We run a hall where people train for work on the Moon and Mars. We need a gravity offload machine: it carries a set part of a person's weight while that person walks, jumps and floats.

1. Quantity: one machine a year.
2. Load: up to 340 kg at 1.2 m/s up and down, and up to 120 kg at 3 m/s for jumps. The set pull should hold within 100 N.
3. Reach: 8 m x 3 m of floor, with the hips anywhere from 0.2 m to 4.2 m up. With 120 kg or less it keeps up with the person at 2 m/s over that whole floor.
4. Freedom: the person turns without limit, leans 40 degrees to either side and bends 50 degrees forward and 15 back, and is not pushed upright.
5. Fit: hips 300 to 380 mm wide. Whatever turns and tilts with the person weighs 18 kg at most, without clothing or suit.
6. Hall: 14 m x 8.5 m, 8.5 m high. The concrete floor takes anchors; the roof can carry nothing. No part is delivered longer than 7 m.
7. Supply: 400 V three-phase, 15 kW in all. A cabinet with motor amplifiers, safety controller and battery-backed 24 V is ordered separately and will stand at one corner.
8. Safety: after a power loss or drive fault the person falls no more than 0.3 m. No stop may pull on the person with more than 7 kN. Someone on the floor can bring the person down without mains power.
9. No grease may drip on people.
10. Cost: 250,000 euros to build, bought parts included.
11. Maker: a builder of special machines that has sheet metal, machining, printing, welding and assembly in house, and regular suppliers for castings, mouldings, forgings, gears, extrusions, sewn goods, circuit boards and finishing.

## Design

**1. Loads and travel**

- 340 kg pulls 3.34 kN. A stop may put 7 kN on the person, so the line gives way at 6 kN.
- Slowing from 2 m/s within 0.5 m takes 2² / (2 x 0.5) = 4 m/s². With that run-out at each end, the 8 x 3 m field needs 9 x 4 m of travel.

**2. Keeping the pull plumb**

- A fixed winch over the middle is cheapest. With the person 4 m away and the drum 6.4 m above the hips, it pulls sideways with 4 / 6.4 = 62% of its lift.
- Four corner winches could cancel that, but need four sets of drives and brakes, and their ropes sweep the room.
- I choose a bridge on two runways, a trolley on the bridge and one hoist on the trolley. A sensor round the rope reads its lean, and the drives follow.

**3. A frame that stands alone**

- With the hips at 4.7 m, the mast (1,070 mm) and line hardware (1,339 mm) reach 7,109 mm. The bridge rail therefore lies at 7,280 and the frame's top at 7,600.
- Four columns would leave 12 m spans. The worst runway load, by estimated masses, is (190 + 0.82 x 680) kg = 7.3 kN. It bends a 200 x 300 x 8 steel tube 13 mm over 12 m, but 1.3 mm over 5.6 m. I use eight columns, in bays of 3.2, 5.6 and 3.2 m.
- The 7 m delivery limit splits each column at 2.3 m and each runway into three girders, joined by fishplates.

**4. A bridge that starts and stops easily**

- Girders and rails are 6061 aluminium and weigh 216 kg; the same sections in steel weigh 628 kg. Each 100 x 250 x 6 girder sags about 7 mm under 3.3 kN at midspan.
- Ground linear guides would need 24 m of machined bed on the runways alone. For the cost aim I use sawn flats, polyurethane wheels and friction drives.
- Each drive gives 6 N m x 10 / 0.0625 m = 960 N, about 900 N after losses. The bridge has two, the trolley one. At 3,000 rpm the 125 mm wheel runs at 1.96 m/s; the motor may turn at 3,200.
- A spring of 1.8 kN on a 2:1 lever presses each drive wheel up against its rail with 3.6 kN, whatever the load.
- Steel rollers guide each carriage on one rail only. On the other it floats 7 mm each way, so the gauge needn't be exact. Drop lugs catch a carriage that loses a wheel.

**5. One motor, two ratios**

- One ratio for both duties needs 3.34 kN x 3 m/s = 10 kW. Three travel motors of 1.9 kW bring that to 15.7 kW, over the supply.
- A 6.3 kW motor with a 5:1 head and a sliding gear gives 31:1 or 12.6:1. At the 240 mm drum that is 560 / 0.12 = 4.7 kN at 1.2 m/s, or 225 / 0.12 = 1.9 kN at 3 m/s.
- Over the full lift a fixed drum would let the rope wander 61 mm (6.1 turns at 10 mm). This drum moves along a fixed screw, one pitch a turn, so the rope leaves at one point.
- Two spring-applied brakes sit on the drum shaft, so they hold even if a gear fails. Each holds 700 / 0.12 = 5.8 kN.

**6. A line that gives**

- About 5 m of bare 8 mm rope has some 660 N/mm, so 100 N allows 0.15 mm of hoist error. The line spring has 79,300 x 12⁴ / (8 x 62³ x 11) = 78 N/mm and allows 1.3 mm.
- Above it a bought energy absorber slips at 6 kN over 450 mm, before the spring meets its stop.
- The load cell hangs below the spring, close to the person. No cable crosses the yaw joint, so the person can turn endlessly.

**7. Three axes through the pelvis**

- Straps from a bar overhead would lift at the shoulders, about 0.45 m above the hips. An 80 kg person bent 50 degrees is then pushed upright with 785 x 0.45 x sin 50° = 270 N m.
- Here the yaw, roll and pitch axes meet between the hips. Trim slides move the belt 20 mm either way, to bring the centre of mass under them.
- The mast's foot stands 355 mm behind that point, clear of the back. Above it rises a 90 x 25 truss of 7075 with 9 mm chords, for low mass. The helmet comes close to it at the back stop, so its depth lies rearward and its middle is 355 + 20 = 375 mm back.
- At 340 kg a mast only 50 mm deep would see 3,335 x 355 / 7,686 + 7 = 161 MPa. That is 3.1 on yield, below the 5 usual for lifting people, and 1.7 when the absorber slips. At 90 mm, 25 x (90³ - 72³) / (6 x 90) = 16,470 mm³, and 3,335 x 375 / 16,470 + 7 = 83 MPa, which is 6.0 on yield. Just above the foot the mast is solid but 55 mm deep: 3,335 x 356 / (25 x 55² / 6) + 2 = 97 MPa, which is 5.2, and 2.9 when the absorber slips.
- Five index holes a side set the hip width, in steps of 20 mm a side.

**8. Cables and rescue**

- Five cables climb a corner column and hang in loops along the runway; three go on to the trolley. A spring reel feeds the load cell's cable.
- The stop button and rescue key sit on that column, 1.3 m up. The key lifts the brakes from the battery.

**9. Making one machine**

- Frame: S355 tube, sawn; laser-cut plates, welded and painted.
- Carriage and hoist plates: 6061, laser-cut, then bored and drilled.
- Shafts: turned 42CrMo4. Gears: hobbed and hardened 16MnCr5, with pointed tooth ends that slide into mesh.
- Gimbal: mostly milled 7075; no tooling pays at one a year.
- Harness: cut and sewn webbing.
- Bought: motors, brakes, absorber, wheels, bearings, buffers, sensors, buckles and helmet.

**10. Assembly and service**

1. Weld, paint and bolt up the frame.
2. Screw the runway's cable track under its girders. Fit the trucks and one bridge girder. Hang the trolley on it, then slide the second girder under its wheels.
3. Set the guide rollers; fit stops and the bridge's cable track.
4. Reeve the rope; hang line, gimbal and harness.
5. For a new tyre, remove the spring's screw and the pivot bolt, and the drive drops out through the plate's open window.

**11. Check against the brief**

- Load and vertical speeds: met by rated pull. With an estimated 40 kg of gimbal and line, 380 kg take 3.7 of 4.7 kN at 1.2 m/s, and 160 kg take 1.6 of 1.9 kN at 3 m/s. Holding within 100 N: to be tested.
- Reach: met, 9 x 4 m and hips from 0.1 to 4.7 m.
- 2 m/s over the whole floor: to be tested. Stopping the trolley with 120 kg takes 458 kg x 4 m/s² = 1.8 kN, so its tyre needs a friction of 0.51, or about 0.6 in the direction where the drive's own weight and pull ease its press. If it slips, it needs a stronger spring.
- Freedom: met with the hips 0.3 m up or higher; the stops stand at 45 degrees sideways, 60 forward and 20 back. Lower down, a full sideways lean is missed, because the gimbal's end meets the floor. Question to the buyer: is a smaller lean enough there? Balance: to be tested.
- Hip width: 265 to 425 mm between pads; fit to be tested. Mass on the person: estimated at 16 kg, of which 0.9 kg is the price of a mast deeper than 50 mm; the whole is to be weighed.
- Hall: met, 12.5 x 7.3 x 7.65 m. Longest delivered part: met, 6.04 m; the runway's cable track is coupled on site. The pull on the floor anchors and the frame's sway are still to be worked out.
- Supply: not shown. The motors give 6.3 + 3 x 1.9 = 12 kW at their shafts; their losses, the amplifiers' and the 24 V load must be added and held against the 15 kW. Short peaks draw more, so the amplifiers must cap the sum, and that is to be tested.
- Fall after a fault: from standstill, estimated at 0.2 m with 340 kg and only one brake holding; to be tested. Going down at 3 m/s, missed: the 0.1 s in which the brakes set takes 0.3 m by itself. Going down at 1.2 m/s with 340 kg, missed too: 0.1 s of free fall brings it to 2.2 m/s, and one brake slows it at 5,800 / 340 - 9.8 = 7.3 m/s², over another 2.2² / (2 x 7.3) = 0.33 m. Faster brakes must replace these two; stronger ones alone won't do, because the absorber slips at 6 kN and then slows 340 kg at only 6,000 / 340 - 9.8 = 7.8 m/s². How fast and how strong is to be worked out for both cases with that slip, and tested, and they may need more room on the drum shaft. The model that follows still has the present brakes, and it can't be released until they and the bridge's wheels are changed and the gimbal's open sums, named below, are done. The 7 kN limit and the rescue: to be tested.
- Grease: a tray under the drum and guards round the gears; to be tested. No tray can catch what drips from the rope, so it must be ordered with a dry lubricant.
- Cost: not costed; bought parts and shop hours must still be summed against the 250,000 euros. Stock sections, friction drives and bought units serve it.

Weak spots, both still open:

- The mast's foot, with its dowel hole, and the gimbal's other loaded pieces are still to be worked out for the same 5 on yield at 340 kg, and the mast for buckling sideways.
- The worst bridge wheel carries about 5.5 kN of its 5.9 kN rating, and about 6.4 kN for the moment that the absorber slips. That is too much: wheels with a higher rating, valid at 2 m/s, must replace the bridge's present ones.

design.py (build123d, millimetres) builds the pieces and their assembly, and ends with product, the parts list, where each made piece names the folder of its shop programs. Its other words: bodies: what moves as one, the first standing still; joins: how the copies of a body hold; joints: a tree, each at 0 in the pose drawn; stops: copies that meet at the end of a range; loops: pins that close a linkage; couples: gears, screws, belts and cables; followers: pushed along until they touch; springs: their two ends; cables: drawn only; order: each copy with the way it comes from, and how far; show: about six seconds of the product at work; stands: false if it is held, hung or bolted down; mounted: what a wall, door or bench holds; carries: the load of its use; yearly: how many are made in a year; spec: the ratings, loads, sizes and flows of such a product; drives: what moves each axis; tools: tool points with their payload; tolerances: datums, sizes and fits that matter, by piece. Part 1 of 5:

FILE: design.py
"""ARGOS, a gravity offload machine: frame, bridge, trolley, two-speed hoist, sensing line, three-axis gimbal and harness."""

import math
from collections import defaultdict
from contextlib import contextmanager
from functools import cache

from build123d import *


# ---------------------------------------------------------------- threads and fits
PITCH = {3: 0.5, 4: 0.7, 5: 0.8, 6: 1, 8: 1.25, 10: 1.5, 12: 1.75, 16: 2, 20: 2.5}
CORE = {3: 2.5, 4: 3.3, 5: 4.2, 6: 5, 8: 6.8, 10: 8.5, 12: 10.2, 16: 14, 20: 17.5}
CLEAR = {3: 3.4, 4: 4.5, 5: 5.5, 6: 6.6, 8: 9, 10: 11, 12: 13.5, 16: 17.5, 20: 22}
PRESS, SLIP, SPIGOT, LEAD_IN = 0.04, 0.05, 0.2, 0.5
NIP, GRIP = 0.02, 0.01  # bearing seats are N7 in aluminium and m5 on shafts
FINE = 1.5  # pitch of the lock nuts, buffers, cable gland and yaw cap

BRIDGE_TRAVEL, TROLLEY_TRAVEL = 9000, 4000
PAY_OUT, WIND_IN = 1300, 3300  # the hips come down to 100 above the floor, with three turns of rope left on the drum
ROLL_RANGE, PITCH_RANGE = (-45, 45), (-20, 60)
OFFLOAD_KG = 340

# ---------------------------------------------------------------- frame
FRAME_X, FRAME_Y = 1700, -1850  # the frame's middle, from the rope; x is across the runways and y along them
COLUMN_X, MID_BAY, END_BAY, FRAME_TOP, SPLICE_Z = 3455, 5600, 3200, 7600, 2300
COLUMN, BRACE = (200, 200, 8, 16), (120, 120, 5, 10)  # width, depth, wall, corner
RUNWAY, BRIDGE_BOX = (200, 300, 8, 16), (100, 250, 6, 8)
BASE, BASE_HOLES = (400, 500), (310, 410)
FLANGE, FLANGE_HOLES, FLANGE_T, CAP_T, VENT = 340, 270, 20, 10, 30
PAD, PAD_HOLES, PAD_T, CLEAT_W, CLEAT_T = (360, 480), (280, 400), 12, 175, 15
SHIM_T = 3  # changed for a thicker or thinner one, it sets the runways' gauge
TIE_Z, STUB_LEN, KNEE_RUN = 7430, 1600, 1300
BRACE_ENDS = {"Lower": (250, 1950), "Upper": (6650, 2650)}  # heights on the corner column and on its neighbour
GUSSET_T, GUSSET_HOLES, GUSSET_END = 12, (190, 270), 310
LUG, LUG_FROM, BRACE_FROM = (300, 100), 150, 330
TIE_LEN = 2 * (COLUMN_X - COLUMN[0] / 2 - STUB_LEN - 2 * FLANGE_T)
FISH_PAD, FISH_HOLES, FISH_FROM, FISH_Z = (160, 80), 80, 90, -70  # the pads' middles, from the girder's end and from its middle height
BOX_Z, BOX_X, STATION_X, STATION_Y, STATION_CASE, STATION_HOLES = 1300, 40, -145, 45, (72, 72, 50), 56

# ---------------------------------------------------------------- rails, bridge and running gear
RAIL_W, RAIL_T, OVERHANG, RAIL_GAP, PLATE_T = 150, 20, 70, 15, 20  # one rail guides each carriage; on the other it floats 7 each way
RUNWAY_Z, BRIDGE_Z = 7180, 7280  # rail tops
RUNWAY_X, GAUGE_Y = 3055, 345  # rails' inner edges
BRIDGE_LEN, BRIDGE_RAIL_LEN = 6000, 5320
GIRDER_Y = GAUGE_Y + OVERHANG + BRIDGE_BOX[0] / 2
GIRDER_Z = BRIDGE_Z - RAIL_T - BRIDGE_BOX[1] / 2
GIRDER_PLATE, GIRDER_HOLES = (180, 270), (140, 190)
TRUCK_HALF, TROLLEY_HALF, TROLLEY_X = 750, 450, 110  # half lengths; the trolley's middle, from the rope
PLATE_TOP, PLATE_BOTTOM, PLATE_STEP, STEP_LEN = 115, -195, 6, 140
TYRE_BAND = (100, 106)  # bore, outside
WHEEL_D, WHEEL_W, WHEEL_IN, WHEEL_BORE, SLEEVE_LEN, COLLAR = 125, 40, 115, 25, 44, 20
ROLLER_D, ROLLER_W, ROLLER_FACE, ROLLER_STUD, ECCENTRIC = 52, 24, 0.8, 40.5, (24, 18)  # stud track roller NUKRE 52
ROLLER_IN, ROLLER_PLAY = 27, 0.3  # the eccentrics set this play over the rail, and the nuts lock them
INNER_ROLLER, OUTER_ROLLER = (RAIL_GAP - ROLLER_D / 2, -23), (RAIL_GAP + RAIL_W + ROLLER_PLAY + ROLLER_D / 2, 10)  # where the studs' shoulders sit
HOLDER_T, HOLDER_JAW, HOLDER_LEG, HOLDER_TOP, HOLDER_SCREWS, HOLDER_R = 45, 20, 30, 112, (62, 98), 5.5
SWITCH_IN, SWITCH_Y, SWITCH_HOLES = 28, 85, 36
BUFFER, BUFFER_D, BUFFER_LEN = 105, 45, 140  # how far it stands out of its end stop; its threaded barrel
BUFFER_AT = (RAIL_W / 2 + RAIL_GAP + PLATE_T / 2, 50)  # in line with the carriage's plate
STOP_ANGLE, STOP_LEN, STOP_HOLES, STOP_BACK = (100, 12), 260, 100, 60
LUG_X, LUG_SCREWS, LUG_PLAY, LUG_WEB, LUG_REACH = 235, (19, -39), 4, 7, 55
DRIVE_Y, DRIVE_WINDOW, LEVER = -RAIL_T - WHEEL_D / 2, 134, 150
PIVOT_Y, PIVOT_BOSS, PIVOT_HOLE = -54, 54, 20.5  # close under the rail, so that the wheel's pull hardly eases its press
HEAD_D, HEAD_PILOT, HEAD_PCD, HEAD_SHAFT = 115, 80, 100, 25  # planetary gearhead, size 120
ARM_T, ARM_GAP, TAIL_H, PIVOT_D, BUSH_D = 20, 2, 30, 30, 34
BLOCK, BLOCK_Y, BLOCK_HOLES = (70, 30, 24), -40, 44
DRIVE_SPRING = dict(wire=6, outer=34, active_coils=7, free_length=91, fitted_length=70)  # 1.8 kN, so 3.6 kN on the wheel
SEAT_T = 4
METER_X, METER_D, METER_PCD = -110, 80, 42
METER_Y, METER_PIVOT, METER_TAIL, METER_SWING = METER_D / 2, 75, -55, 3  # the wheel follows the rail 4 up and down
METER_BODY, METER_GLAND, METER_ARM_H, METER_BUSH, METER_SHOULDER = 58, 16, 26, (12, 16), 25
METER_SPRING, METER_POCKET = dict(wire=1.2, outer=12, active_coils=12, free_length=43, fitted_length=32), (12.5, 5)  # 15 N, so 27 N on the wheel
METER_BLOCK = (METER_X + METER_TAIL, METER_Y + METER_ARM_H / 2 - METER_POCKET[1] + METER_SPRING["fitted_length"] + BLOCK[1] / 2)
TOW_X, TROLLEY_TOW, TOW_W, TOW_T, TOW_HOLES, TOW_Y = 310, 260, 80, 4, 44, -150
TOW_PATH = [(2, TOW_Y + 25, 0), (10, -432, 8), (250, -440, 0)]
TRACK, TRACK_WALL, TRACK_SLOT = 40, 2.5, 12
END_TRACK_HOLES, TRACK_HOLES = (-1000, 1000), (-2000, 0, 2000)
TRACK_SCREW_SLOT = 25  # overall length of the slots in a track's back
BOX, BOX_EARS, BOX_WALL = (200, 150, 90), 224, 3
BRIDGE_BOX_X = 2800
EARTH_AT, EARTH_Z, EARTH_LUG_T = (138, 30), 6.5, 1  # each box's earth screw, from the box's middle
POWER, CONTROL, MOTOR, SMALL, EARTH = 16, 14, 13, 5, 4  # cables' diameters
BUNDLE, LANE = {"rear truck": MOTOR, "trolley": MOTOR, "hoist": POWER, "control": CONTROL, "front truck": MOTOR}, 19
LANES = {name: LANE * (k - len(BUNDLE) // 2) for k, name in enumerate(BUNDLE)}  # so far beside a track's middle
CABLE_CLAMP, CABLE_CLAMP_HOLES, COLUMN_CLAMPS = (30, 122, 24), (-53, 53), range(2900, 5400, 800)
CLIP_H, CLIP_T, CLIP_SCREW = 12, 3, 16  # cables lie so high in their clips
TROLLEY_CLIPS = {"hoist": (-90, (-100, 110, 390)), "trolley": (-130, (-100, 110))}  # each motor cable's height on the trolley's plate, and its clips
GIRDER_CLIPS, GIRDER_LEADS = range(2400, -2800, -850), {-1: 5, 1: 65}  # a lead runs along each side, so far above the girder's middle
PLUGS, SUPPLY_PLUGS = [-70, -42, -14, 14, 42, 70], [2 * lane for lane in LANES.values()]
TOW_CLAMP_AT = {"runway": RAIL_GAP + OVERHANG + RUNWAY[0] / 2, "bridge": RAIL_GAP + GIRDER_Y - GAUGE_Y}
SHELF = TOW_PATH[-1][1] + TOW_T / 2  # the top of the tow arm, from the rail's top

AXLE = [(20, 20), (16.5, 24), (22 - SLIP, 42), (40, 42 + COLLAR), (WHEEL_BORE - SLIP, 42 + COLLAR + SLEEVE_LEN - 0.5)], []
WHEEL_WASHER = [(34, 4)], [(CLEAR[10], 4)]
DRIVE_HUB = [(50, 10), (TYRE_BAND[0], 10 + WHEEL_W), (105, 12 + WHEEL_W)], [(HEAD_SHAFT, 40), (50, 12 + WHEEL_W)]
PIVOT_SLEEVE = [(PIVOT_D - SLIP, ARM_GAP + ARM_T + 0.2), (42, 26)], [(PIVOT_HOLE, 26)]
SPRING_SEAT = [(36, SEAT_T), (21, SEAT_T + 6)], [(10, SEAT_T + 6)]

# ---------------------------------------------------------------- hoist; x from the rope, y across, heights above the bridge rail
ROPE_D, DRUM_D, LEAD, DRUM_LEN, DRUM_FROM = 8, 240, 10, 110, -55
DRUM_AT = (DRUM_D / 2, 150)
GROOVE_R, GROOVE_DEPTH = 4.25, 3  # DIN 15061 groove for 8 mm rope
BRAKE_SIDE, GEAR_SIDE, GEAR_ROOM = -165, 112, 180  # the plates' inner faces; the room for the gears
HOIST_HALF, HOIST_BOTTOM, HOIST_TOP = GAUGE_Y - RAIL_GAP - PLATE_T, -15, 317
EDGE_SCREWS, EDGE_DOWEL = (20, 100), 60
MODULE, LOW, HIGH, GEAR_W, PINION_W, PINION_GAP, SHIFT = 2.5, (18, 112), (37, 93), 25, 28, 34, 56
BACKLASH, WEB_HOLE, TOOTH_RIDGE = 0.12, 25, 0.4  # the teeth that slide into mesh are pointed to a ridge so wide
INPUT_AT = (DRUM_AT[0] - MODULE * sum(LOW) / 2, DRUM_AT[1])
ROD_AT, ROD_D = (-175, DRUM_AT[1]), 16
POSTS, POST_AF, POST_PILOT = [(y, z) for y in (-180, 276) for z in (5, 295)], 24, 16
COVER = (-215, 300, -12, 312)
DRUM_SPLINE, INPUT_SPLINE = (2, 23), (1.25, 19)  # module, teeth
HUB_PCD, DRUM_PCD, BRAKE_PCD, MOTOR_PCD, MOTOR_PILOT = 108, 216, 278, 215, 180  # the last two are the gearmotor's flange, IEC FF215
BRAKE_D, BRAKE_LEN, FLANGE_WEB, GEAR_SEAT, GEAR_HUB = 302, 100, 12, 38, 45
THREAD_D, THREAD_DEPTH, THREAD_GAP, THREAD_PLAY, THREAD_NOSE = 80, 4, 5, 0.3, 4.5
THREAD_ROOM = 0.6  # over the crests: the thread only pushes the drum along, and the spline hub carries it
B6208, B6304, B6205, B7004 = (40, 80, 18), (20, 52, 15), (25, 52, 15), (20, 42, 12)  # standard bearings: bore, outside, width
B6801, B32005, B51201 = (12, 21, 5), (25, 47, 15), (12, 28, 11)
SEAT_6208, SEAT_6304, SEAT_7004, SEAT_6801, SEAT_32005, SEAT_51201 = [round(size[1] - NIP, 2) for size in (B6208, B6304, B7004, B6801, B32005, B51201)]
JOURNAL_6208, JOURNAL_6304, JOURNAL_6205, JOURNAL_7004, JOURNAL_32005 = [round(size[0] + GRIP, 2) for size in (B6208, B6304, B6205, B7004, B32005)]
COVER_SEAT, SEAT_LIP = round(B6304[1] + NIP, 2), 46  # H7: the gear cover slides over its two bearings
END_FLOAT, SPACER_LEN, HUB_DOWEL = 0.3, 20, 8
ENCODER_EARS, ACTUATOR_EARS, ACTUATOR_D, ACTUATOR_LEN, SOLENOID_D = 72, 58, 40, 200, 32
BAR_W, BAR_HOLES, SENSOR_HOLES, GUIDE_HOLES, GUIDE_SEAT, GUIDE_FLARE = 100, 60, 64, 60, 48, 2
GUARD_T, GUARD_R, GUARD_SCREWS, TRAY_SCREWS, TRAY_SIDES = 2, 3, (0, 240), (90, 200), (56, 234)
GUARD_OFF = HOIST_TOP - DRUM_AT[1]  # the drum guard's top and sides, from the drum's axis
KEEPER, KEEPER_X, KEEPER_HOLES = (40, 40, GUARD_OFF - (DRUM_D + ROPE_D) / 2 - 2), -13, 22  # 2 over the rope, so that it can't leave its groove when slack
FINAL_SWITCH, FINAL_FLANGE, FINAL_PCD, FINAL_BELL, FINAL_STUB = (80, 130), (116, 8), 100, 14, (12, 24)  # the geared limit switch, keyed to the drum shaft behind the brakes
FINAL_GLAND = (20, FINAL_SWITCH[0] / 2 + 12, 75)
REEL_AT, REEL_D, REEL_EARS = (-190, 165), 190, 214
TROLLEY_BOX_AT = (-160, 190)
SOCKETS = [TROLLEY_BOX_AT[0] + plug for plug in PLUGS]
CLAMP, CLAMP_R, CLAMP_HOLES, CLAMP_ROPE_R = (44, 44, 14), 88, 26, 106
ROPE_SLOT = (121, 138, 44, 12)  # where the rope's tail slants through the flange: radius, first angle, arc, width
COVER_X = GEAR_SIDE + PLATE_T + GEAR_ROOM
LOW_X = GEAR_SIDE + B6208[2]  # where the stack of spacers and wheels begins
CLUSTER_X = LOW_X + SPACER_LEN - (PINION_W - GEAR_W) / 2
HIGH_X = LOW_X + PINION_W + PINION_GAP + SHIFT
LOW_HUB = HIGH_X - LOW_X - 2 * SPACER_LEN
BRAKES_END = BRAKE_SIDE - PLATE_T - 2 * BRAKE_LEN
SHAFT_FROM = BRAKES_END - 12 - FINAL_STUB[1]


def tip_d(module, teeth):
    return module * (teeth + 2)


def measured_from(start, steps):
    return [(d, x - start) for d, x in steps]


DRUM_SHAFT = measured_from(SHAFT_FROM, [
    (FINAL_STUB[0] - SLIP, BRAKES_END - 12), (35, BRAKES_END - 2), (32.6, BRAKES_END + 1), (GEAR_SEAT - SLIP, BRAKE_SIDE - PLATE_T + 1), (JOURNAL_6208, BRAKE_SIDE - 2),
    (tip_d(*DRUM_SPLINE), GEAR_SIDE), (JOURNAL_6208, LOW_X - 1), (GEAR_SEAT - SLIP, HIGH_X + GEAR_HUB - 1),
    (32.6, HIGH_X + GEAR_HUB + 2), (35, HIGH_X + GEAR_HUB + 12), (31, COVER_X), (JOURNAL_6205, COVER_X + 16), (12, COVER_X + PLATE_T + 55)]), []
INPUT_SHAFT = [(JOURNAL_6304, 16), (tip_d(*INPUT_SPLINE), 16 + GEAR_ROOM), (JOURNAL_6304, 32 + GEAR_ROOM), (19 - SLIP, 92 + GEAR_ROOM)], []
DRUM = [(DRUM_D - ROPE_D + 2 * GROOVE_DEPTH, DRUM_LEN)], [(200, DRUM_LEN)]
DRUM_FLANGE = [(280, FLANGE_WEB), (200 - SPIGOT, FLANGE_WEB + 5)], [(90, FLANGE_WEB + 5)]
TRAVERSE_SCREW = [(B6208[1] - SLIP, 2), (130, 14), (THREAD_D - 2 * THREAD_DEPTH - 1, 30), (THREAD_D, 139)], [(68, 4), (62, 139)]
TRAVERSE_NUT = [(130, FLANGE_WEB), (90 - SPIGOT, 30)], [(THREAD_D - 2 * THREAD_DEPTH + 2 * THREAD_ROOM, 30)]
SPLINE_HUB = [(130, FLANGE_WEB), (90 - SPIGOT, 29), (60, 125)], [(43, 125)]  # it reaches past the rope wherever the drum stands
CLUSTER = [(tip_d(MODULE, LOW[0]), PINION_W), (36, PINION_W + PINION_GAP), (tip_d(MODULE, HIGH[0]), 2 * PINION_W + PINION_GAP)], [(21.8, 2 * PINION_W + PINION_GAP)]
GEAR_SPACER = [(50, SPACER_LEN)], [(GEAR_SEAT + 0.2, SPACER_LEN)]
POST = [(POST_PILOT - SLIP, 4), (POST_AF / math.cos(math.pi / 6), 4 + GEAR_ROOM), (POST_PILOT - SLIP, 8 + GEAR_ROOM)], []
ROD_FROM, LOCK_X = GEAR_SIDE - SHIFT, COVER_X + PLATE_T / 2
SHIFT_ROD = measured_from(ROD_FROM, [
    (ROD_D - SLIP, LOCK_X - SHIFT - 3.2), (11, LOCK_X - SHIFT + 3.2), (ROD_D - SLIP, LOCK_X - 3.2), (11, LOCK_X + 3.2), (ROD_D - SLIP, COVER_X + PLATE_T)]), []
ROPE_GUIDE = [(GUIDE_SEAT - 2 * SLIP, PLATE_T), (76, PLATE_T + 8)], [(38, PLATE_T + 8)]  # the rope swings from the drum, and meets it only beyond 5 degrees
FORK_BOSS, FORK_TINE, FORK_PLAY = 32, 7, 0.1


def wheel_blank(teeth, hub):
    return [(64, hub - GEAR_W), (tip_d(MODULE, teeth), hub)], [(GEAR_SEAT, hub)]


# ---------------------------------------------------------------- gimbal; heights from the hip axis
HIP_Z, TOP = 1400, 1070
ARM_LEN, ARM_FALL, ARM_DEPTH, ARM_THICK, ARM_BOSS = 358, 7, 50, 32, 58
ARM_HOLE, ARM_HOLE_FIRST, ARM_HOLE_PITCH = 35, 62, 78
REACH, DROP = ARM_LEN * math.cos(math.radians(ARM_FALL)), ARM_LEN * math.sin(math.radians(ARM_FALL))
HUB_D, HUB_LEN, HUB_X, HUB_LIP, CAP_PCD, CAP_THICK = 60, 36, 210, 4, 51, 6
HEX_AF, HEX_PLAY, TUBE_LEN, TUBE_BORE = 38, 0.1, 620, 24
WIDTH_STEP, WIDTH_STEPS = 20, (-1, 0, 1, 2, 3)  # index holes in the tube's rear flat
TICK, TICKS = (8, 1, 0.3), range(210, 301, 10)  # the width scale on the tube's front flat
JAW_W, JAW_BOTTOM, JAW_SCREW, JAW_HOLES, SLIT = 36, -46, -37, 16, 2
HIP_PLATE, HIP_PLATE_BELOW, HIP_PLATE_LEAN, HIP_PLATE_X = (90, 195, 18), 28, 9, 190
ROW_GAP, ROW_PITCH, ROW_HOLES = 70, 12.7, 12
DISC_D, DISC_T, DISC_NOTCHES, DISC_STEP, DISC_ROWS, INSERT_HOLES = 128, 14, 24, 3, (1, 3), (30, 4 * ROW_PITCH)
# A key in the disc's rim turns a captive screw, which moves slide and belt fore and aft while the wearer hangs.
# At each end of that travel two of the slide's four screws stand behind free holes of the hip plate, where a key checks them.
TRIM, TRIM_PLAY, TRIM_SCREW, TRIM_KEYHOLE = (ROW_GAP - INSERT_HOLES[0]) / 2, 0.1, (6, 60), 3.8
SLIDE_T, SLIDE_BAR, SLIDE_SPINE, SLIDE_RECESS, TRIM_SLOT = 9, 14, 13, (9, 6), 9.4
TRIM_POCKET, SLIDE_Z = SLIDE_T + 2 * TRIM_PLAY, DISC_T - SLIDE_T - TRIM_PLAY
INSERT = (70, 66, 8)
STOP_R, STOP_PIN, STOP_HOLE, STOP_GROOVE, STOP_DEPTH = 25, 6, 5.97, 6.4, 3.5
BELT_SLEEVE = (13, 5.5)  # its collar; the screws clamp insert and slide on the sleeves, which run free in the disc's slots
STEPPED_SLEEVE = [BELT_SLEEVE, (9, BELT_SLEEVE[1] + SLIDE_Z)], [(5.3, BELT_SLEEVE[1] + SLIDE_Z)]
MAST, MAST_FROM, MAST_FOOT, MAST_CHORD, MAST_WINDOWS = (90, 25), 32, (56, 84), 9, (168, 54, 15)  # first, pitch, count
MAST_FRONT, MAST_FLARE = 25, 7  # its front face, from the roll axis; where it widens rearward, so far above the foot to clear the cheek
CHEEK_T, CHEEK_SCREWS, CHEEK_DOWEL, CHEEK_DOWEL_D = 24, (42, 74), 58, 11.97
ROLL_BLOCK, ROLL_BLOCK_BOTTOM, ROLL_SCREW, ROLL_SCREW_GAP = (58, 54), -88, -77, 32
BOOM_T, BOOM_DEPTH, BOOM_TIP, BOOM_ROOT, BOOM_CHORD, BOOM_WINDOWS = 40, 56, 33, 92, 7, (54, 38, 8)
BOOM_BOLTS = [(REACH + y, -z) for y in (-13, 51) for z in (14, 76)]
YAW_THREAD = 30

HIP_AXLE = [(34, 4), (26 + PRESS, 24), (JOURNAL_7004, 53.5)], []
HIP_SPACER = [(26, 6)], [(B7004[0] + 0.2, 6)]
HIP_RING = [(B7004[1] - 0.2, 6)], [(35, 6)]  # between the outer rings of the pair
AXLE_WASHER = [(26, 3)], [(CLEAR[8], 3)]
HIP_CAP = [(B7004[1] - SLIP, 2), (HUB_D, 2 + CAP_THICK)], [(35, 4), (16, 2 + CAP_THICK)]
ROLL_BORE = 30
ROLL_AXLE = [(JOURNAL_32005, 16.5), (ROLL_BORE + PRESS, 82.5), (JOURNAL_32005, 99)], []  # the end screws clamp inner rings and shims on its shoulders
ROLL_SHIM = [(ROLL_BORE + 1, 2)], [(B32005[0] + 0.2, 2)]  # ground to the measured stack, for 0 to 0.03 of preload with the screws tight
ROLL_WASHER = [(32, 5)], [(CLEAR[10], 5)]
YAW_SPINDLE = [(22, 6), (B6801[0], 70)], []
SPINDLE_PITCH, SPINDLE_THREAD = 1.25, 32  # a fine thread, run out with no undercut
YAW_CAP = [(38, 15), (27.6, 17.5), (YAW_THREAD, 23)], [(0, 20.5), (23, 23)]

# ---------------------------------------------------------------- the line, upward from the top arm
JAM_Z, ROD_END_Z, CLEVIS_PIN, CLEVIS_TOP, CLEVIS_W, BALL_W = 14, 24.8, 84.8, 146, 38, 16
COUPLING_D, CELL_D, CELL_LEN, DISH_D, DISH_T, JAM_NUT = 46, 48, 62, 250, 6, 8
COUPLING = [(16, 31), (13, 35), (COUPLING_D, 97), (13, 101), (16, 132)], []
FLUTES, FLUTE_D, FLUTE_PCD, COUPLING_Z = 12, 6, 49, CLEVIS_TOP - 22
CELL_Z = CLEVIS_TOP + 90
DISH_Z = CELL_Z + CELL_LEN + JAM_NUT
AMP, AMP_HOLES, AMP_AT, STANDOFF = (80, 56), (70, 46), (0, -72), 12
AMP_PLUGS = {"reel": (-14, 22), "cell": (14, 22), "tilt": (-18, -22), "absorber": (10, -22)}
GLAND_AT = (85, -70)  # it takes the pull of the cable reel
PACK, PACK_HOLES, PACK_AT = (50, 26, 70), 30, (0, 85)
LINE_SPRING = dict(wire=12, outer=74, active_coils=11, free_length=265, fitted_length=253)
SPRING_RANGE, CAGE_D, CAGE_PCD, CAGE_T, PISTON_T, DRAW_D = (-10, 72), 140, 110, 15, 12, 22
DRAW_BUSH_D = 25
CAGE_Z = DISH_Z + DISH_T + 16 - SPRING_RANGE[0]
PISTON_Z = CAGE_Z + CAGE_T + LINE_SPRING["fitted_length"]
CAGE_LEN, TERMINAL_LEN, STUD = 330, 90, 37
ABSORBER_STROKE, ABSORBER_SOCKET = 450, 32  # it gives way at 6 kN, before the spring meets its stop
ABSORBER_LEN, ABSORBER_FOOT = ABSORBER_STROKE + 90, 15
HOME_AT, HOME_LEN, HOME_GAP = (0, -24), 40, 1.5  # the sensor that sees the absorber's body while it hasn't slipped
ABSORBER_Z = CAGE_Z + 2 * CAGE_T + CAGE_LEN
TERMINAL_Z = ABSORBER_Z + ABSORBER_LEN + JAM_NUT + 3
DRAW_FROM = DISH_Z - JAM_NUT - 20
DRAW_BAR = measured_from(DRAW_FROM, [
    (16, DISH_Z + DISH_T - 4), (13, DISH_Z + DISH_T), (36, DISH_Z + DISH_T + 16), (DRAW_D - SLIP, PISTON_Z), (13, PISTON_Z + 4), (16, PISTON_Z + PISTON_T + 22)]), []
CAGE_ROD = [(16, CAGE_LEN)], []
SLEEVE_TUBE, STOP_SLEEVE_LEN = (45, 11), LINE_SPRING["fitted_length"] - SPRING_RANGE[1]
ROPE_EXIT = BRIDGE_Z + DRUM_AT[1]
ROPE_END = HIP_Z + TOP + TERMINAL_Z + TERMINAL_LEN

# ---------------------------------------------------------------- harness; heights from the hip axis
WEB_T, WEB, LOAD_WEB = 2, 25, 45
BUCKLES, BUCKLE_T, LOCK_BAR = {WEB: (4, 24), LOAD_WEB: (7, 31)}, 4, 9  # width of the frame and length of its window; its thickness; the sliding bar
LAY, EYE_LEN, LIVE_END, TAIL_LEN, FOLD_R = WEB_T + 0.1, {WEB: 40, LOAD_WEB: 55}, 115, 145, 4.5  # from layer to layer; what is turned back at a buckle
WRAP_R, NIP_R, STOP_FOLD = LAY + (WEB_T + BUCKLE_T) / 2, (WEB_T + BUCKLE_T) / 2, 22  # round the sliding bar and round the frame; what is sewn back at a free end
WEARER_BACK = 13  # from the hip axis, so that the centre of mass hangs under it
BELT_T, BELT_Z, BELT_GAP = 4, (-42, 122), 150
BELT_SIDES, BELT_R = (174, -114, 119), (54, 74)  # half width, front and back; front and back corners
PAD_FOAM, PAD_R, SLING_W, SLING_LEN = 8, 60, 75, 70
WAIST_STRAPS, WAIST_BUCKLE_X, STRAP_END = (109, 52, -3), 56, 122
CUFF_R, CUFF_T, CUFF_LEN, CUFF_AT, CUFF_SPREAD, CUFF_FORWARD = 87, 5, 155, (106, -8, -180), 7, 5
CUFF_STRAPS, CUFF_TURN, CUFF_TAILS = (-17, -72, -127), 6, {-1: 55, 1: 20}  # the lowest straps' ends hang down from so far round
LOOP_AT, LOOP_SLANT, LOOP_DEPTH, LOOP_BUCKLE, LOOP_TURN, HIP_WEB_TURN = (116, -19), 32, 164, 51, 50, 55
HANGER_ANGLE, HANGER_SLANT, HANGER_BUCKLE, HANGER_FLARE, TAB_TOP = 30, 8.5, 68, 16, 16
HEAD_AT, HEAD_TURN = (-22, -25, 591), -12


# ================================================================ sketches and features that many pieces share
UP = (Align.CENTER, Align.CENTER, Align.MIN)
DOWN = (Align.CENTER, Align.CENTER, Align.MAX)
X, Y, Z = Vector(1, 0, 0), Vector(0, 1, 0), Vector(0, 0, 1)


def at(origin, z=Z, x=None):
    """A place: its origin, and where its z and x point."""
    return Location(Plane(origin, x_dir=x, z_dir=z))


def polar(radius, degrees):
    return radius * math.cos(math.radians(degrees)), radius * math.sin(math.radians(degrees))


def circle_of(pcd, count, first=0, about=(0, 0)):
    return [(about[0] + x, about[1] + y) for x, y in (polar(pcd / 2, first + 360 * k / count) for k in range(count))]


def corners_of(width, height, about=(0, 0)):
    return [(about[0] + a * width / 2, about[1] + b * height / 2) for a in (-1, 1) for b in (-1, 1)]


def on(points, z):
    return [(x, y, z) for x, y in points]


def drilled(d, depth):
    """A hole from each current location down its z."""
    Cylinder(d / 2, depth, align=DOWN, mode=Mode.SUBTRACT)


def tapped(d, depth):
    """A blind thread, with the tap drill's run-out under it."""
    drilled(d, depth)
    drilled(CORE[d], depth + 3 * PITCH[d])


def rim(steps, lead_in, inward=False):
    """The corners (radius, z) along a row of (diameter, to z) steps, with a lead-in on each edge that looks at an end."""
    sign, points, z0 = -1 if inward else 1, [], 0
    sizes = [sign * d for d, _ in steps]
    for k, (d, z1) in enumerate(steps):
        for z, way, others, next_to in ((z0, 1, sizes[:k], k - 1), (z1, -1, sizes[k + 1:], k + 1)):
            room = abs(d - steps[next_to][0]) / 2 if others else d
            edge = [(d / 2 - sign * lead_in, z), (d / 2, z + way * lead_in)][::way]
            points += edge if lead_in and d and room > 1.5 * lead_in and all(size < sizes[k] for size in others) else [(d / 2, z)]
        z0 = z1
    return points


def half_section(outside, inside=(), lead_in=LEAD_IN):
    """The sketch that a turned piece is revolved from."""
    bore = rim(inside, lead_in, inward=True) if inside else [(0, 0), (0, outside[-1][1])]
    points = rim(outside, lead_in) + bore[::-1]
    with BuildSketch(Plane.XZ) as sketch:
        Polygon(*[p for p, q in zip(points, points[1:] + points[:1]) if p != q], align=None)
    return sketch.sketch


def length_of(profile):
    return profile[0][-1][1]


def turned(outside, inside=(), lead_in=LEAD_IN):
    with BuildPart() as part:
        revolve(half_section(outside, inside, lead_in), Axis.Z)
    return part.part


def hexagon(across_flats, rotation=0):
    RegularPolygon(across_flats / 2, 6, major_radius=False, rotation=rotation)


def involute(module, teeth, thinner=0.0, grown=0.0):
    """Involute teeth of 20 degrees, one of them on +x; grown widens the outline into a splined bore."""
    pitch_r, pressure = module * teeth / 2, math.radians(20)
    base, root, tip = pitch_r * math.cos(pressure), pitch_r - 1.25 * module + grown, pitch_r + module + grown
    roll = lambda a: math.tan(a) - a
    half = lambda r: math.degrees((math.pi * module / 2 - thinner + 2 * grown) / (2 * pitch_r) + roll(pressure) - roll(math.acos(min(base / r, 1))))
    start = max(base, root)
    flank = [start, (2 * start + tip) / 3, tip]
    edges = []
    for k in range(teeth):
        middle = 360 * k / teeth
        for side in (-1, 1):
            edges.append(Edge.make_three_point_arc(*[polar(r, middle + side * half(r)) for r in flank]))
            if base > root:
                edges.append(Edge.make_line(polar(root, middle + side * half(base)), polar(base, middle + side * half(base))))
        edges.append(Edge.make_three_point_arc(*[polar(tip, middle + side * half(tip)) for side in (-1, 0, 1)]))
        edges.append(Edge.make_three_point_arc(*[polar(root, middle + a) for a in (half(start), 180 / teeth, 360 / teeth - half(start))]))
    return Face(Wire(edges))


def teeth_at(z, module, teeth, thinner=0.0):
    return involute(module, teeth, thinner).moved(Pos(0, 0, z))


def tooth_gaps(z, module, teeth):
    """What the hob takes out of a turned blank."""
    with BuildSketch(Plane.XY.offset(z)) as gaps:
        Circle(tip_d(module, teeth))
        add(involute(module, teeth), mode=Mode.SUBTRACT)
    return gaps.sketch


def tooth_point(teeth):
    """Depth of the 90 degree cut along each tooth gap, and the radius that it runs in to."""
    return round(tip_d(MODULE, teeth) / 2 * math.sin(math.pi / teeth) - TOOTH_RIDGE / 2, 1), MODULE * (teeth / 2 - 1)


def pointing(z, teeth, way=1):
    """What is cut from the tooth ends of a face that looks up or (way -1) down."""
    depth, inner = tooth_point(teeth)
    with BuildPart() as cut:
        with BuildSketch(Plane.YZ):
            Polygon((0, -depth), (depth + 0.2, 0.2), (-depth - 0.2, 0.2), align=None)
        extrude(amount=3 * MODULE)
        with BuildSketch(Plane.YZ):
            Polygon((0, -depth), (depth + 0.2, 0.2), (0, 0.2), align=None)
        revolve(axis=Axis.Z, revolution_arc=180)
    return [at((0, 0, z), Z * way, X) * Rot(0, 0, 360 * (k + 0.5) / teeth) * Pos(inner, 0) * cut.part for k in range(teeth)]


def helical_groove(section, radius, first, turns):
    """Single turns of a right-hand groove of that section, the first starting on +x at that height."""
    with BuildPart() as turn:
        with BuildLine() as path:
            Helix(LEAD, LEAD, radius)
        sweep(section, path=path.line, is_frenet=True)
    return [Pos(0, 0, first + k * LEAD) * turn.part for k in range(turns)]


def truss_windows(first, pitch, count, low, high, web, corner, halves=False):
    """Triangular windows between two chords, pointing up and down in turn; the first and last may be halves."""
    slope = math.atan2(high - low + 2 * web, pitch)
    half = (pitch - web / math.sin(slope) + (high - low) / math.tan(slope)) / 2
    rise = min(half * math.tan(slope), high - low + corner * (1 / math.cos(slope) - 1))
    with BuildSketch() as sketch:
        for k in range(count):
            x, foot, way = first + k * pitch, (low, high)[(k + halves) % 2], (1, -1)[(k + halves) % 2]
            Polygon(*[(x - half, foot), (x + half, foot), (x, foot + way * rise)][::way], align=None)
        if halves:
            with Locations((first + (count - 1) * pitch / 2, (low + high) / 2)):
                Rectangle((count - 1) * pitch - web, 2 * (high - low), mode=Mode.INTERSECT)
        fillet(sketch.vertices(), corner)
    return sketch.sketch


def stop_groove(middle, swing, z):
    """The arc that a stop pin runs in, over so many degrees."""
    spare = math.degrees((STOP_GROOVE - STOP_PIN) / 2 / STOP_R)
    with BuildSketch(Plane.XY.offset(z)) as sketch:
        with BuildLine():
            arc = CenterArc((0, 0), STOP_R, middle - swing / 2 + spare, swing - 2 * spare)
        SlotArc(arc, STOP_GROOVE)
    return sketch.sketch


def runs_of(path):
    """The straight runs (from, to, heading) of a strip that is led round circles (x, y, radius); a positive radius turns left."""
    runs = []
    for (x0, y0, r0), (x1, y1, r1) in zip(path, path[1:]):
        heading = math.atan2(y1 - y0, x1 - x0) - math.asin((r1 - r0) / math.hypot(x1 - x0, y1 - y0))
        left = Vector(-math.sin(heading), math.cos(heading))
        runs.append((Vector(x0, y0) - left * r0, Vector(x1, y1) - left * r1, heading))
    return runs


def strip_section(path, thickness):
    """The edge view of webbing or sheet along such a path."""
    runs, sides = runs_of(path), (-thickness / 2, thickness / 2)
    beside = lambda point, heading, by: point + Vector(-math.sin(heading), math.cos(heading)) * by
    with BuildSketch() as sketch:
        with BuildLine():
            for by in sides:
                for start, end, heading in runs:
                    Line(beside(start, heading, by), beside(end, heading, by))
                for (_, end, before), (start, _, after) in zip(runs, runs[1:]):
                    TangentArc(beside(end, before, by), beside(start, after, by), tangent=(math.cos(before), math.sin(before)))
            Line(*[beside(runs[0][0], runs[0][2], by) for by in sides])
            Line(*[beside(runs[-1][1], runs[-1][2], by) for by in sides])
        make_face()
    return sketch.sketch


def strip(path, thickness, width):
    with BuildPart() as part:
        extrude(strip_section(path, thickness), amount=width / 2, both=True)
    return part.part


def backward(path):
    return [(x, y, -radius) for x, y, radius in path[::-1]]


def stop_fold(x, y, course=0):
    """The end of webbing that arrives there on that course: folded back and bar-tacked, so that it can't run out of its buckle."""
    fold = [(0, -NIP_R, -NIP_R), (-10, -LAY - NIP_R, NIP_R), (-STOP_FOLD, -LAY, 0)]
    return [(*tuple(Vector(x, y) + Vector(u, v).rotate(Axis.Z, course))[:2], radius) for u, v, radius in fold]


TAIL_END = [(0, 0, 0), *stop_fold(STOP_FOLD + 2, 0)]


def run_up(width, slant):
    """The straight length that webbing needs before a slanting bend."""
    return width / 2 * abs(math.tan(math.radians(slant))) + 0.5


def ribbon(path, width, radius, degrees, slant, tail=0):
    """Webbing along a path, then round a bend that slants across it, and on as a straight tail with a stop fold."""
    _, end, course = runs_of(path)[-1]
    climb, lead, hand = math.tan(math.radians(slant)), run_up(width, slant), math.copysign(1, radius * slant)
    start, pitch = Pos(end) * Rot(0, 0, math.degrees(course)), abs(math.tau * radius * climb)
    with BuildPart() as bend:
        with BuildLine() as helix:
            Helix(pitch, pitch * degrees / 360, abs(radius), lefthand=hand < 0)
        with BuildSketch(Plane.XZ):
            with Locations((abs(radius), 0)):
                Rectangle(WEB_T, width * math.hypot(1, climb))
        sweep(path=helix.line, is_frenet=True)
        if tail:
            last, way = bend.faces().sort_by_distance(helix.line @ 1)[0], Vector(*polar(1, hand * (degrees + 90)), abs(climb)).normalized()
            extrude(last, amount=tail + lead, dir=way)
            split(bisect_by=Plane(last.center() + way * tail, z_dir=way), keep=Keep.BOTTOM)
            add(at(last.center() + way * tail, Vector(*polar(1, hand * degrees)).cross(way), way) * strip(TAIL_END, WEB_T, width))
    with BuildPart() as part:
        extrude(strip_section(path, WEB_T), amount=width / 2, both=True)
        with BuildSketch(Plane(start * Rot(90, 0, 0))):
            Polygon((0, -width / 2), (lead - climb * width / 2, -width / 2), (lead + climb * width / 2, width / 2), (0, width / 2), align=None)
        extrude(amount=WEB_T / 2, both=True)
        add(start * Pos(lead, 0) * Rot(0, slant, 0) * at((0, radius, 0), Z * slant, -Y * radius) * bend.part)
    return part.part


def flat_plate(size, thickness, holes=(), d=0, corner=10, vent=0):
    with BuildPart() as part:
        with BuildSketch():
            RectangleRounded(*size, corner)
            if vent:
                Circle(vent / 2, mode=Mode.SUBTRACT)
        extrude(amount=thickness)
        if holes:
            with Locations(*on(holes, thickness)):
                drilled(d, thickness)
    return part.part


def box_section(width, depth, wall, corner):
    with BuildSketch() as sketch:
        RectangleRounded(width, depth, corner)
        RectangleRounded(width - 2 * wall, depth - 2 * wall, corner - wall, mode=Mode.SUBTRACT)
    return sketch.sketch


def box_tube(section, length):
    with BuildPart() as part:
        extrude(box_section(*section), amount=length)
    return part.part


# ================================================================ frame
LOWER_LEN, UPPER_LEN = SPLICE_Z - 2 * FLANGE_T, FRAME_TOP - CAP_T - SPLICE_Z - FLANGE_T
KNEE_LEN = KNEE_RUN * math.sqrt(2)


def brace_line(kind):
    """Slope and length of a brace between the faces of two columns."""
    rise, run = abs(BRACE_ENDS[kind][1] - BRACE_ENDS[kind][0]), END_BAY - COLUMN[1]
    return math.degrees(math.atan2(rise, run)), math.hypot(rise, run)


def brace_length(kind):
    return round(brace_line(kind)[1] - 2 * BRACE_FROM)


def make_lower_column():
    return box_tube(COLUMN, LOWER_LEN)


def make_upper_column():
    return box_tube(COLUMN, UPPER_LEN)


def make_cable_column():
    with BuildPart() as part:
        extrude(box_section(*COLUMN), amount=UPPER_LEN)
        with Locations(*[at((-COLUMN[0] / 2, y, z - SPLICE_Z - FLANGE_T), -X) for z in COLUMN_CLAMPS for y in CABLE_CLAMP_HOLES]):
            drilled(6, COLUMN[2])
    return part.part


def make_tie_stub():
    return box_tube(COLUMN, STUB_LEN)


def make_end_tie():
    return box_tube(COLUMN, TIE_LEN)


def make_lower_brace():
    return box_tube(BRACE, brace_length("Lower"))


def make_upper_brace():
    return box_tube(BRACE, brace_length("Upper"))


def make_knee_brace():
    with BuildPart() as part:
        extrude(box_section(*BRACE), amount=KNEE_LEN / 2 + BRACE[0], both=True)
        for end in (-1, 1):
            split(bisect_by=Plane((0, 0, end * KNEE_LEN / 2), z_dir=(-1, 0, end)), keep=Keep.BOTTOM)
        with Locations(at((BRACE[0] / 2, 0, 0), X)):
            drilled(6, BRACE[2])  # vent
    return part.part


def make_base_plate():
    return flat_plate(BASE, FLANGE_T, corners_of(*BASE_HOLES), 24, vent=VENT)  # four M20 floor anchors


def make_flange():
    return flat_plate((FLANGE, FLANGE), FLANGE_T, corners_of(FLANGE_HOLES, FLANGE_HOLES), CLEAR[20], vent=VENT)


def make_column_cap():
    return flat_plate(COLUMN[:2], CAP_T, corner=COLUMN[3])


def make_runway_pad():
    return flat_plate(PAD, PAD_T, corners_of(*PAD_HOLES), CLEAR[20])


CLEAT_HOLE = PAD_HOLES[0] / 2 - (PAD[0] - CLEAT_W) / 2


def cleat(thickness):
    return flat_plate((CLEAT_W, PAD[1]), thickness, [(CLEAT_HOLE, s * PAD_HOLES[1] / 2) for s in (-1, 1)], CLEAR[20])


def make_runway_cleat():
    return cleat(CLEAT_T)


def make_runway_shim():
    return cleat(SHIM_T)


FISH_BOLTS = [(a * FISH_FROM + b * FISH_HOLES / 2, 0) for a in (-1, 1) for b in (-1, 1)]


def make_fishplate_pad():
    return flat_plate(FISH_PAD, FLANGE_T, [(s * FISH_HOLES / 2, 0) for s in (-1, 1)], 16)


def make_fishplate():
    """With the cleats on the far side it makes one beam of a runway's three girders, which stays the middle columns."""
    return flat_plate((2 * FISH_FROM + FISH_PAD[0], FISH_PAD[1]), GUSSET_T, FISH_BOLTS, CLEAR[16])


def make_brace_lug():
    return flat_plate(LUG, GUSSET_T, [(s - LUG_FROM - LUG[0] / 2, 0) for s in GUSSET_HOLES], CLEAR[20])


def make_box_plate():
    box = [(BOX_X + x, y) for x, y in ((-BOX_EARS / 2, 0), (BOX_EARS / 2, 0), EARTH_AT)]
    return flat_plate((400, 180), GUSSET_T, box + corners_of(STATION_HOLES, 2 * STATION_Y, (STATION_X, 0)), 6)


def gusset(kind):
    slope = brace_line(kind)[0]
    tip, across = Vector(*polar(GUSSET_END, slope)), Vector(*polar(60, slope + 90))
    with BuildPart() as part:
        with BuildSketch():
            Polygon((0, -80), (80, -80), tip - across, tip + across, (0, (tip + across).Y), align=None)
            with Locations(*[polar(s, slope) for s in GUSSET_HOLES]):
                Circle(CLEAR[20] / 2, mode=Mode.SUBTRACT)
        extrude(amount=GUSSET_T)
    return part.part


def make_lower_gusset():
    return gusset("Lower")


def make_upper_gusset():
    return gusset("Upper")


def girder(section, length, under):
    """A box girder along z with y up, tapped underneath for the festoon track."""
    with BuildPart() as part:
        extrude(box_section(*section), amount=length / 2, both=True)
        with Locations(*[at((0, -section[1] / 2, z), -Y) for z in under]):
            drilled(6, section[2])
    return part.part


def make_middle_girder():
    return girder(RUNWAY, MID_BAY, TRACK_HOLES)


def make_end_girder():
    return girder(RUNWAY, END_BAY, END_TRACK_HOLES)


def make_bridge_girder():
    with BuildPart() as part:
        extrude(box_section(*BRIDGE_BOX), amount=BRIDGE_LEN / 2, both=True)
    return part.part


def make_cable_girder():
    """The bridge's other girder, tapped for track, box, earth screw and clips."""
    wide, deep, wall, _ = BRIDGE_BOX
    with BuildPart() as part:
        add(girder(BRIDGE_BOX, BRIDGE_LEN, TRACK_HOLES))
        with Locations(*[at((x, deep / 2, BRIDGE_BOX_X + z), Y) for z, x in ((-BOX_EARS / 2, 0), (BOX_EARS / 2, 0), EARTH_AT)]):
            drilled(6, wall)
        with Locations(*[at((s * wide / 2, y - s * CLIP_SCREW, z), X * s) for s, y in GIRDER_LEADS.items() for z in GIRDER_CLIPS]):
            drilled(5, wall)
    return part.part


END_BAY_Y = (MID_BAY + END_BAY) / 2
RUNWAY_STOP = BRIDGE_TRAVEL / 2 + TRUCK_HALF + BUFFER
BRIDGE_STOP = TROLLEY_TRAVEL / 2 + TROLLEY_HALF + BUFFER


def rail(length, stops=()):
    """Drawn or extruded flat, whose edges stay bare for the guide rollers; they pass over the 4 mm fillet weld at its outer edge."""
    with BuildPart() as part:
        Box(RAIL_W, length, RAIL_T, align=DOWN)
        for y in stops:
            with Locations(*[(s * STOP_HOLES / 2, y, 0) for s in (-1, 1)]):
                drilled(16, RAIL_T)
    return part.part


def make_middle_rail():
    return rail(MID_BAY)


def make_end_rail():
    return rail(END_BAY, [RUNWAY_STOP + STOP_BACK - END_BAY_Y])


def make_bridge_rail():
    return rail(BRIDGE_RAIL_LEN, [s * (BRIDGE_STOP + STOP_BACK) for s in (-1, 1)])


def make_end_stop():
    leg, wall = STOP_ANGLE
    with BuildPart() as part:
        with BuildSketch(Plane.YZ):
            Polygon((0, 0), (leg, 0), (leg, wall), (wall, wall), (wall, leg), (0, leg), align=None)
        extrude(amount=STOP_LEN / 2, both=True)
        with Locations(*[(s * STOP_HOLES / 2, STOP_BACK, wall) for s in (-1, 1)]):
            drilled(CLEAR[16], wall)
        with Locations(*[at((s * BUFFER_AT[0], 0, BUFFER_AT[1]), -Y) for s in (-1, 1)]):  # one for each hand
            drilled(BUFFER_D + 1, wall)
    return part.part


# ================================================================ running gear; x along the rail, y up from its top, z outward
def make_girder_plate():
    return flat_plate(GIRDER_PLATE, PLATE_T, corners_of(*GIRDER_HOLES), CLEAR[12], vent=VENT)


SWITCH_SCREWS = [(s * SWITCH_HOLES / 2, 0) for s in (-1, 1)]

def carriage_plate(half, driven, guided, girders=(), hoist=(), tow=(), clips=()):
    body, meter = half - STEP_LEN, (METER_X, METER_Y)
    with BuildPart() as part:
        with BuildSketch() as outline:
            Polygon((-half, PLATE_STEP), (-body, PLATE_STEP), (-body, PLATE_BOTTOM), (body, PLATE_BOTTOM), (body, PLATE_STEP), (half, PLATE_STEP),
                    (half, PLATE_TOP), (-half, PLATE_TOP), align=None)
            fillet(outline.vertices(), 10)
            if driven:
                with Locations((0, PLATE_BOTTOM)):  # open below: with its pivot bolt out, the whole drive drops out for a new tyre
                    SlotCenterToCenter(2 * (DRIVE_Y - PLATE_BOTTOM), DRIVE_WINDOW, rotation=90, mode=Mode.SUBTRACT)
                with Locations((LEVER, PLATE_BOTTOM)):
                    RectangleRounded(52, 2 * (DRIVE_Y - PLATE_BOTTOM - 6), 10, mode=Mode.SUBTRACT)  # room for the spring
            else:
                with Locations(*[(s * 130, -95) for s in (-1, 1)]):
                    Circle(55, mode=Mode.SUBTRACT)
        extrude(amount=-PLATE_T)
        holes = [(22, [(s * (half - WHEEL_IN), WHEEL_D / 2) for s in (-1, 1)]),
                 (CLEAR[10], [(s * LUG_X, y) for s in (-1, 1) for y in LUG_SCREWS] + [(x, y) for x in hoist for y in EDGE_SCREWS]),
                 (12, [p for x in girders for p in corners_of(*GIRDER_HOLES, (x, GIRDER_Z - RUNWAY_Z))]),
                 (8, [(x, EDGE_DOWEL) for x in hoist] + [(x + s * TOW_HOLES / 2, TOW_Y) for x in tow for s in (-1, 1)]), (5, clips)]
        if driven:
            holes += [(PIVOT_HOLE, [(-LEVER, PIVOT_Y)]), (8, [(x + s * BLOCK_HOLES / 2, y) for x, y in ((LEVER, BLOCK_Y), METER_BLOCK) for s in (-1, 1)]),
                      (10, [(METER_X + METER_PIVOT, METER_Y)]), (18, [meter]), (5, [(s * (half - SWITCH_IN) + x, SWITCH_Y) for s in (-1, 1) for x, _ in SWITCH_SCREWS])]
        if guided:
            holes += [(CLEAR[12], [(s * (half - ROLLER_IN), y) for s in (-1, 1) for y in HOLDER_SCREWS])]
        for d, points in holes:
            if points:
                with Locations(*on(points, 0)):
                    drilled(d, PLATE_T)
    return part.part


HOIST_PLATES = (BRAKE_SIDE - PLATE_T / 2 - TROLLEY_X, GEAR_SIDE + PLATE_T / 2 - TROLLEY_X)


def make_truck_plate():
    return carriage_plate(TRUCK_HALF, driven=True, guided=True, girders=(-GIRDER_Y, GIRDER_Y), tow=[TOW_X])


def make_trolley_drive_plate():
    return carriage_plate(TROLLEY_HALF, driven=True, guided=False, hoist=HOIST_PLATES)


def make_trolley_plate():
    clips = [(TROLLEY_X - x, y + CLIP_SCREW) for y, row in TROLLEY_CLIPS.values() for x in row]
    return carriage_plate(TROLLEY_HALF, driven=False, guided=True, hoist=[-x for x in HOIST_PLATES], tow=[TROLLEY_TOW], clips=clips)


def make_wheel_axle():
    with BuildPart() as part:
        revolve(half_section(*AXLE), Axis.Z)
        with Locations((0, 0, length_of(AXLE))):
            tapped(10, 20)
    return part.part


def make_wheel_washer():
    return turned(*WHEEL_WASHER)


def make_drop_lug():
    top, bottom = LUG_SCREWS[0] + 15, LUG_SCREWS[1] - 15
    with BuildPart() as part:
        with BuildSketch() as outline:
            Polygon((0, bottom), (LUG_REACH, bottom), (LUG_REACH, -RAIL_T - LUG_PLAY), (LUG_WEB, -RAIL_T - LUG_PLAY), (LUG_WEB, LUG_PLAY),
                    (LUG_REACH, LUG_PLAY), (LUG_REACH, top), (0, top), align=None)
            fillet(outline.vertices(), 3)
        extrude(amount=PLATE_T)
        with Locations(*[at((0, y, PLATE_T / 2), -X) for y in LUG_SCREWS]):
            tapped(10, 19)
    return part.part


def make_guide_arm():
    """It reaches over the rail to the outer roller; x outward from the carriage's plate."""
    (x, under), top = OUTER_ROLLER, OUTER_ROLLER[1] + HOLDER_JAW
    with BuildPart() as part:
        with BuildSketch() as outline:
            Polygon((0, under), (x + 26, under), (x + 26, top), (x - 60, top), (HOLDER_LEG, top + 14), (HOLDER_LEG, HOLDER_TOP), (0, HOLDER_TOP), align=None)
            fillet(outline.vertices(), HOLDER_R)
        extrude(amount=HOLDER_T / 2, both=True)
        with Locations(at((x, top, 0), Y)):
            drilled(ECCENTRIC[0], HOLDER_JAW)
        with Locations(*[at((HOLDER_LEG, y, 0), X) for y in HOLDER_SCREWS]):
            drilled(CLEAR[12], HOLDER_LEG)
    return part.part


def make_guide_bracket():
    """It holds the inner roller from below, with room over it to drop the stud in; the same screws draw it and the arm against the plate."""
    (x, seat), throat, back = INNER_ROLLER, -44, -68
    under, roof = seat - HOLDER_JAW, seat + ROLLER_W + ROLLER_STUD + 4.5
    with BuildPart() as part:
        with BuildSketch() as outline:
            Polygon((-PLATE_T, roof), (-PLATE_T, HOLDER_TOP), (back + 10, HOLDER_TOP), (back, HOLDER_SCREWS[0]), (back, under), (x + 23, under), (x + 23, seat),
                    (throat, seat), (throat, roof), align=None)
            fillet(outline.vertices(), HOLDER_R)
        extrude(amount=HOLDER_T / 2, both=True)
        with Locations(at((x, seat, 0), Y)):
            drilled(ECCENTRIC[0], HOLDER_JAW)
        with Locations(*[at((-PLATE_T, y, 0), X) for y in HOLDER_SCREWS]):
            tapped(12, 24)
    return part.part


METER_SCREWS, METER_RECESS = circle_of(METER_PCD, 3), (8, 4.5)


def make_encoder_arm():
    """About the measuring wheel's axis."""
    with BuildPart() as part:
        with BuildSketch() as outline:
            with Locations(((METER_PIVOT + METER_TAIL) / 2 - 4, 0)):
                SlotCenterToCenter(METER_PIVOT - METER_TAIL + 8, METER_ARM_H)
            Circle(METER_BODY / 2)
            fillet([v for v in outline.vertices() if abs(v.X) < METER_BODY / 2], 8)
        extrude(amount=ARM_T)
        for d, depth, points in ((METER_BUSH[1], ARM_T, [(METER_PIVOT, 0)]), (18, ARM_T, [(0, 0)]), (CLEAR[4], ARM_T, METER_SCREWS), (*METER_RECESS, METER_SCREWS)):
            with Locations(*[at(p, -Z) for p in on(points, 0)]):
                drilled(d, depth)
        with Locations(at((METER_TAIL, METER_ARM_H / 2, ARM_T / 2), Y)):
            drilled(*METER_POCKET)
    return part.part


def make_swing_arm():
    pivot = (-LEVER, PIVOT_Y - DRIVE_Y)
    with BuildPart() as part:
        with BuildSketch() as outline:
            Rectangle(HEAD_D - 5, HEAD_D - 5)
            with Locations((pivot[0] / 2, pivot[1] / 2)):
                SlotCenterToCenter(math.hypot(*pivot), PIVOT_BOSS, rotation=math.degrees(math.atan2(pivot[1], pivot[0])))
            Rectangle(LEVER + 20, TAIL_H, align=(Align.MIN, Align.CENTER))
            fillet([v for v in outline.vertices() if v.X > -LEVER / 2 and abs(v.Y) > 1], 6)
        extrude(amount=ARM_T)
        for d, points in ((HEAD_PILOT, [(0, 0)]), (BUSH_D, [pivot]), (CLEAR[10], circle_of(HEAD_PCD, 4, 45))):
            with Locations(*on(points, ARM_T)):
                drilled(d, ARM_T)
        with Locations(at((LEVER, TAIL_H / 2, ARM_T / 2), Y)):
            drilled(10, TAIL_H)
    return part.part


def make_pivot_sleeve():
    return turned(*PIVOT_SLEEVE)


def make_spring_block():
    with BuildPart() as part:
        Box(*BLOCK, align=UP)
        with Locations(*[(s * BLOCK_HOLES / 2, 0, BLOCK[2]) for s in (-1, 1)]):
            drilled(CLEAR[8], BLOCK[2])
        with Locations(at((0, -BLOCK[1] / 2, BLOCK[2] / 2), -Y)):
            drilled(8, BLOCK[1])
    return part.part


def coil(spring):
    return turned([(spring["outer"], spring["fitted_length"])], [(spring["outer"] - 2 * spring["wire"], spring["fitted_length"])], 0)


def make_drive_spring():
    return coil(DRIVE_SPRING)


def make_encoder_spring():
    return coil(METER_SPRING)


def make_spring_seat():
    return turned(*SPRING_SEAT)


KEYS = {12: (4, 4, 2.5), 19: (6, 6, 3.5), HEAD_SHAFT: (8, 7, 4), GEAR_SEAT: (10, 8, 5)}  # DIN 6885: width, height, depth in the shaft


def keyway_top(d):
    return d / 2 - KEYS[d][2] + KEYS[d][1] + 0.3


def keyway(d, length):
    """Through a hub, on +x."""
    Box(keyway_top(d), KEYS[d][0], length, align=(Align.MIN, Align.CENTER, Align.MIN), mode=Mode.SUBTRACT)


def keyseat(d, middle, length):
    """In a shaft, on +x."""
    with BuildSketch(Plane((d / 2 - KEYS[d][2], 0, middle), x_dir=Z, z_dir=X)) as sketch:
        SlotOverall(length, KEYS[d][0])
    return sketch.sketch


def make_drive_hub():
    with BuildPart() as part:
        revolve(half_section(*DRIVE_HUB), Axis.Z)
        keyway(HEAD_SHAFT, length_of(DRIVE_HUB))
    return part.part


def make_tow_arm():
    with BuildPart() as part:
        extrude(strip_section(TOW_PATH, TOW_T), amount=TOW_W / 2, both=True)
        with Locations(*[at((TOW_T, TOW_Y, s * TOW_HOLES / 2), X) for s in (-1, 1)]):
            drilled(CLEAR[8], TOW_T)
        with Locations(*[at((x + by, SHELF, 0), Y) for x in TOW_CLAMP_AT.values() for by in CABLE_CLAMP_HOLES]):
            drilled(CLEAR[6], TOW_T)
    return part.part


# ================================================================ hoist; its plates have x across the trolley, y up and z along the drum
FINAL_SCREWS = circle_of(FINAL_PCD, 4)
ENCODER_SCREWS, ACTUATOR_SCREWS = [[(0, s * ears / 2) for s in (-1, 1)] for ears in (ENCODER_EARS, ACTUATOR_EARS)]


def placed(place, points):
    return [tuple((place * Pos(*point)).position)[:2] for point in points]
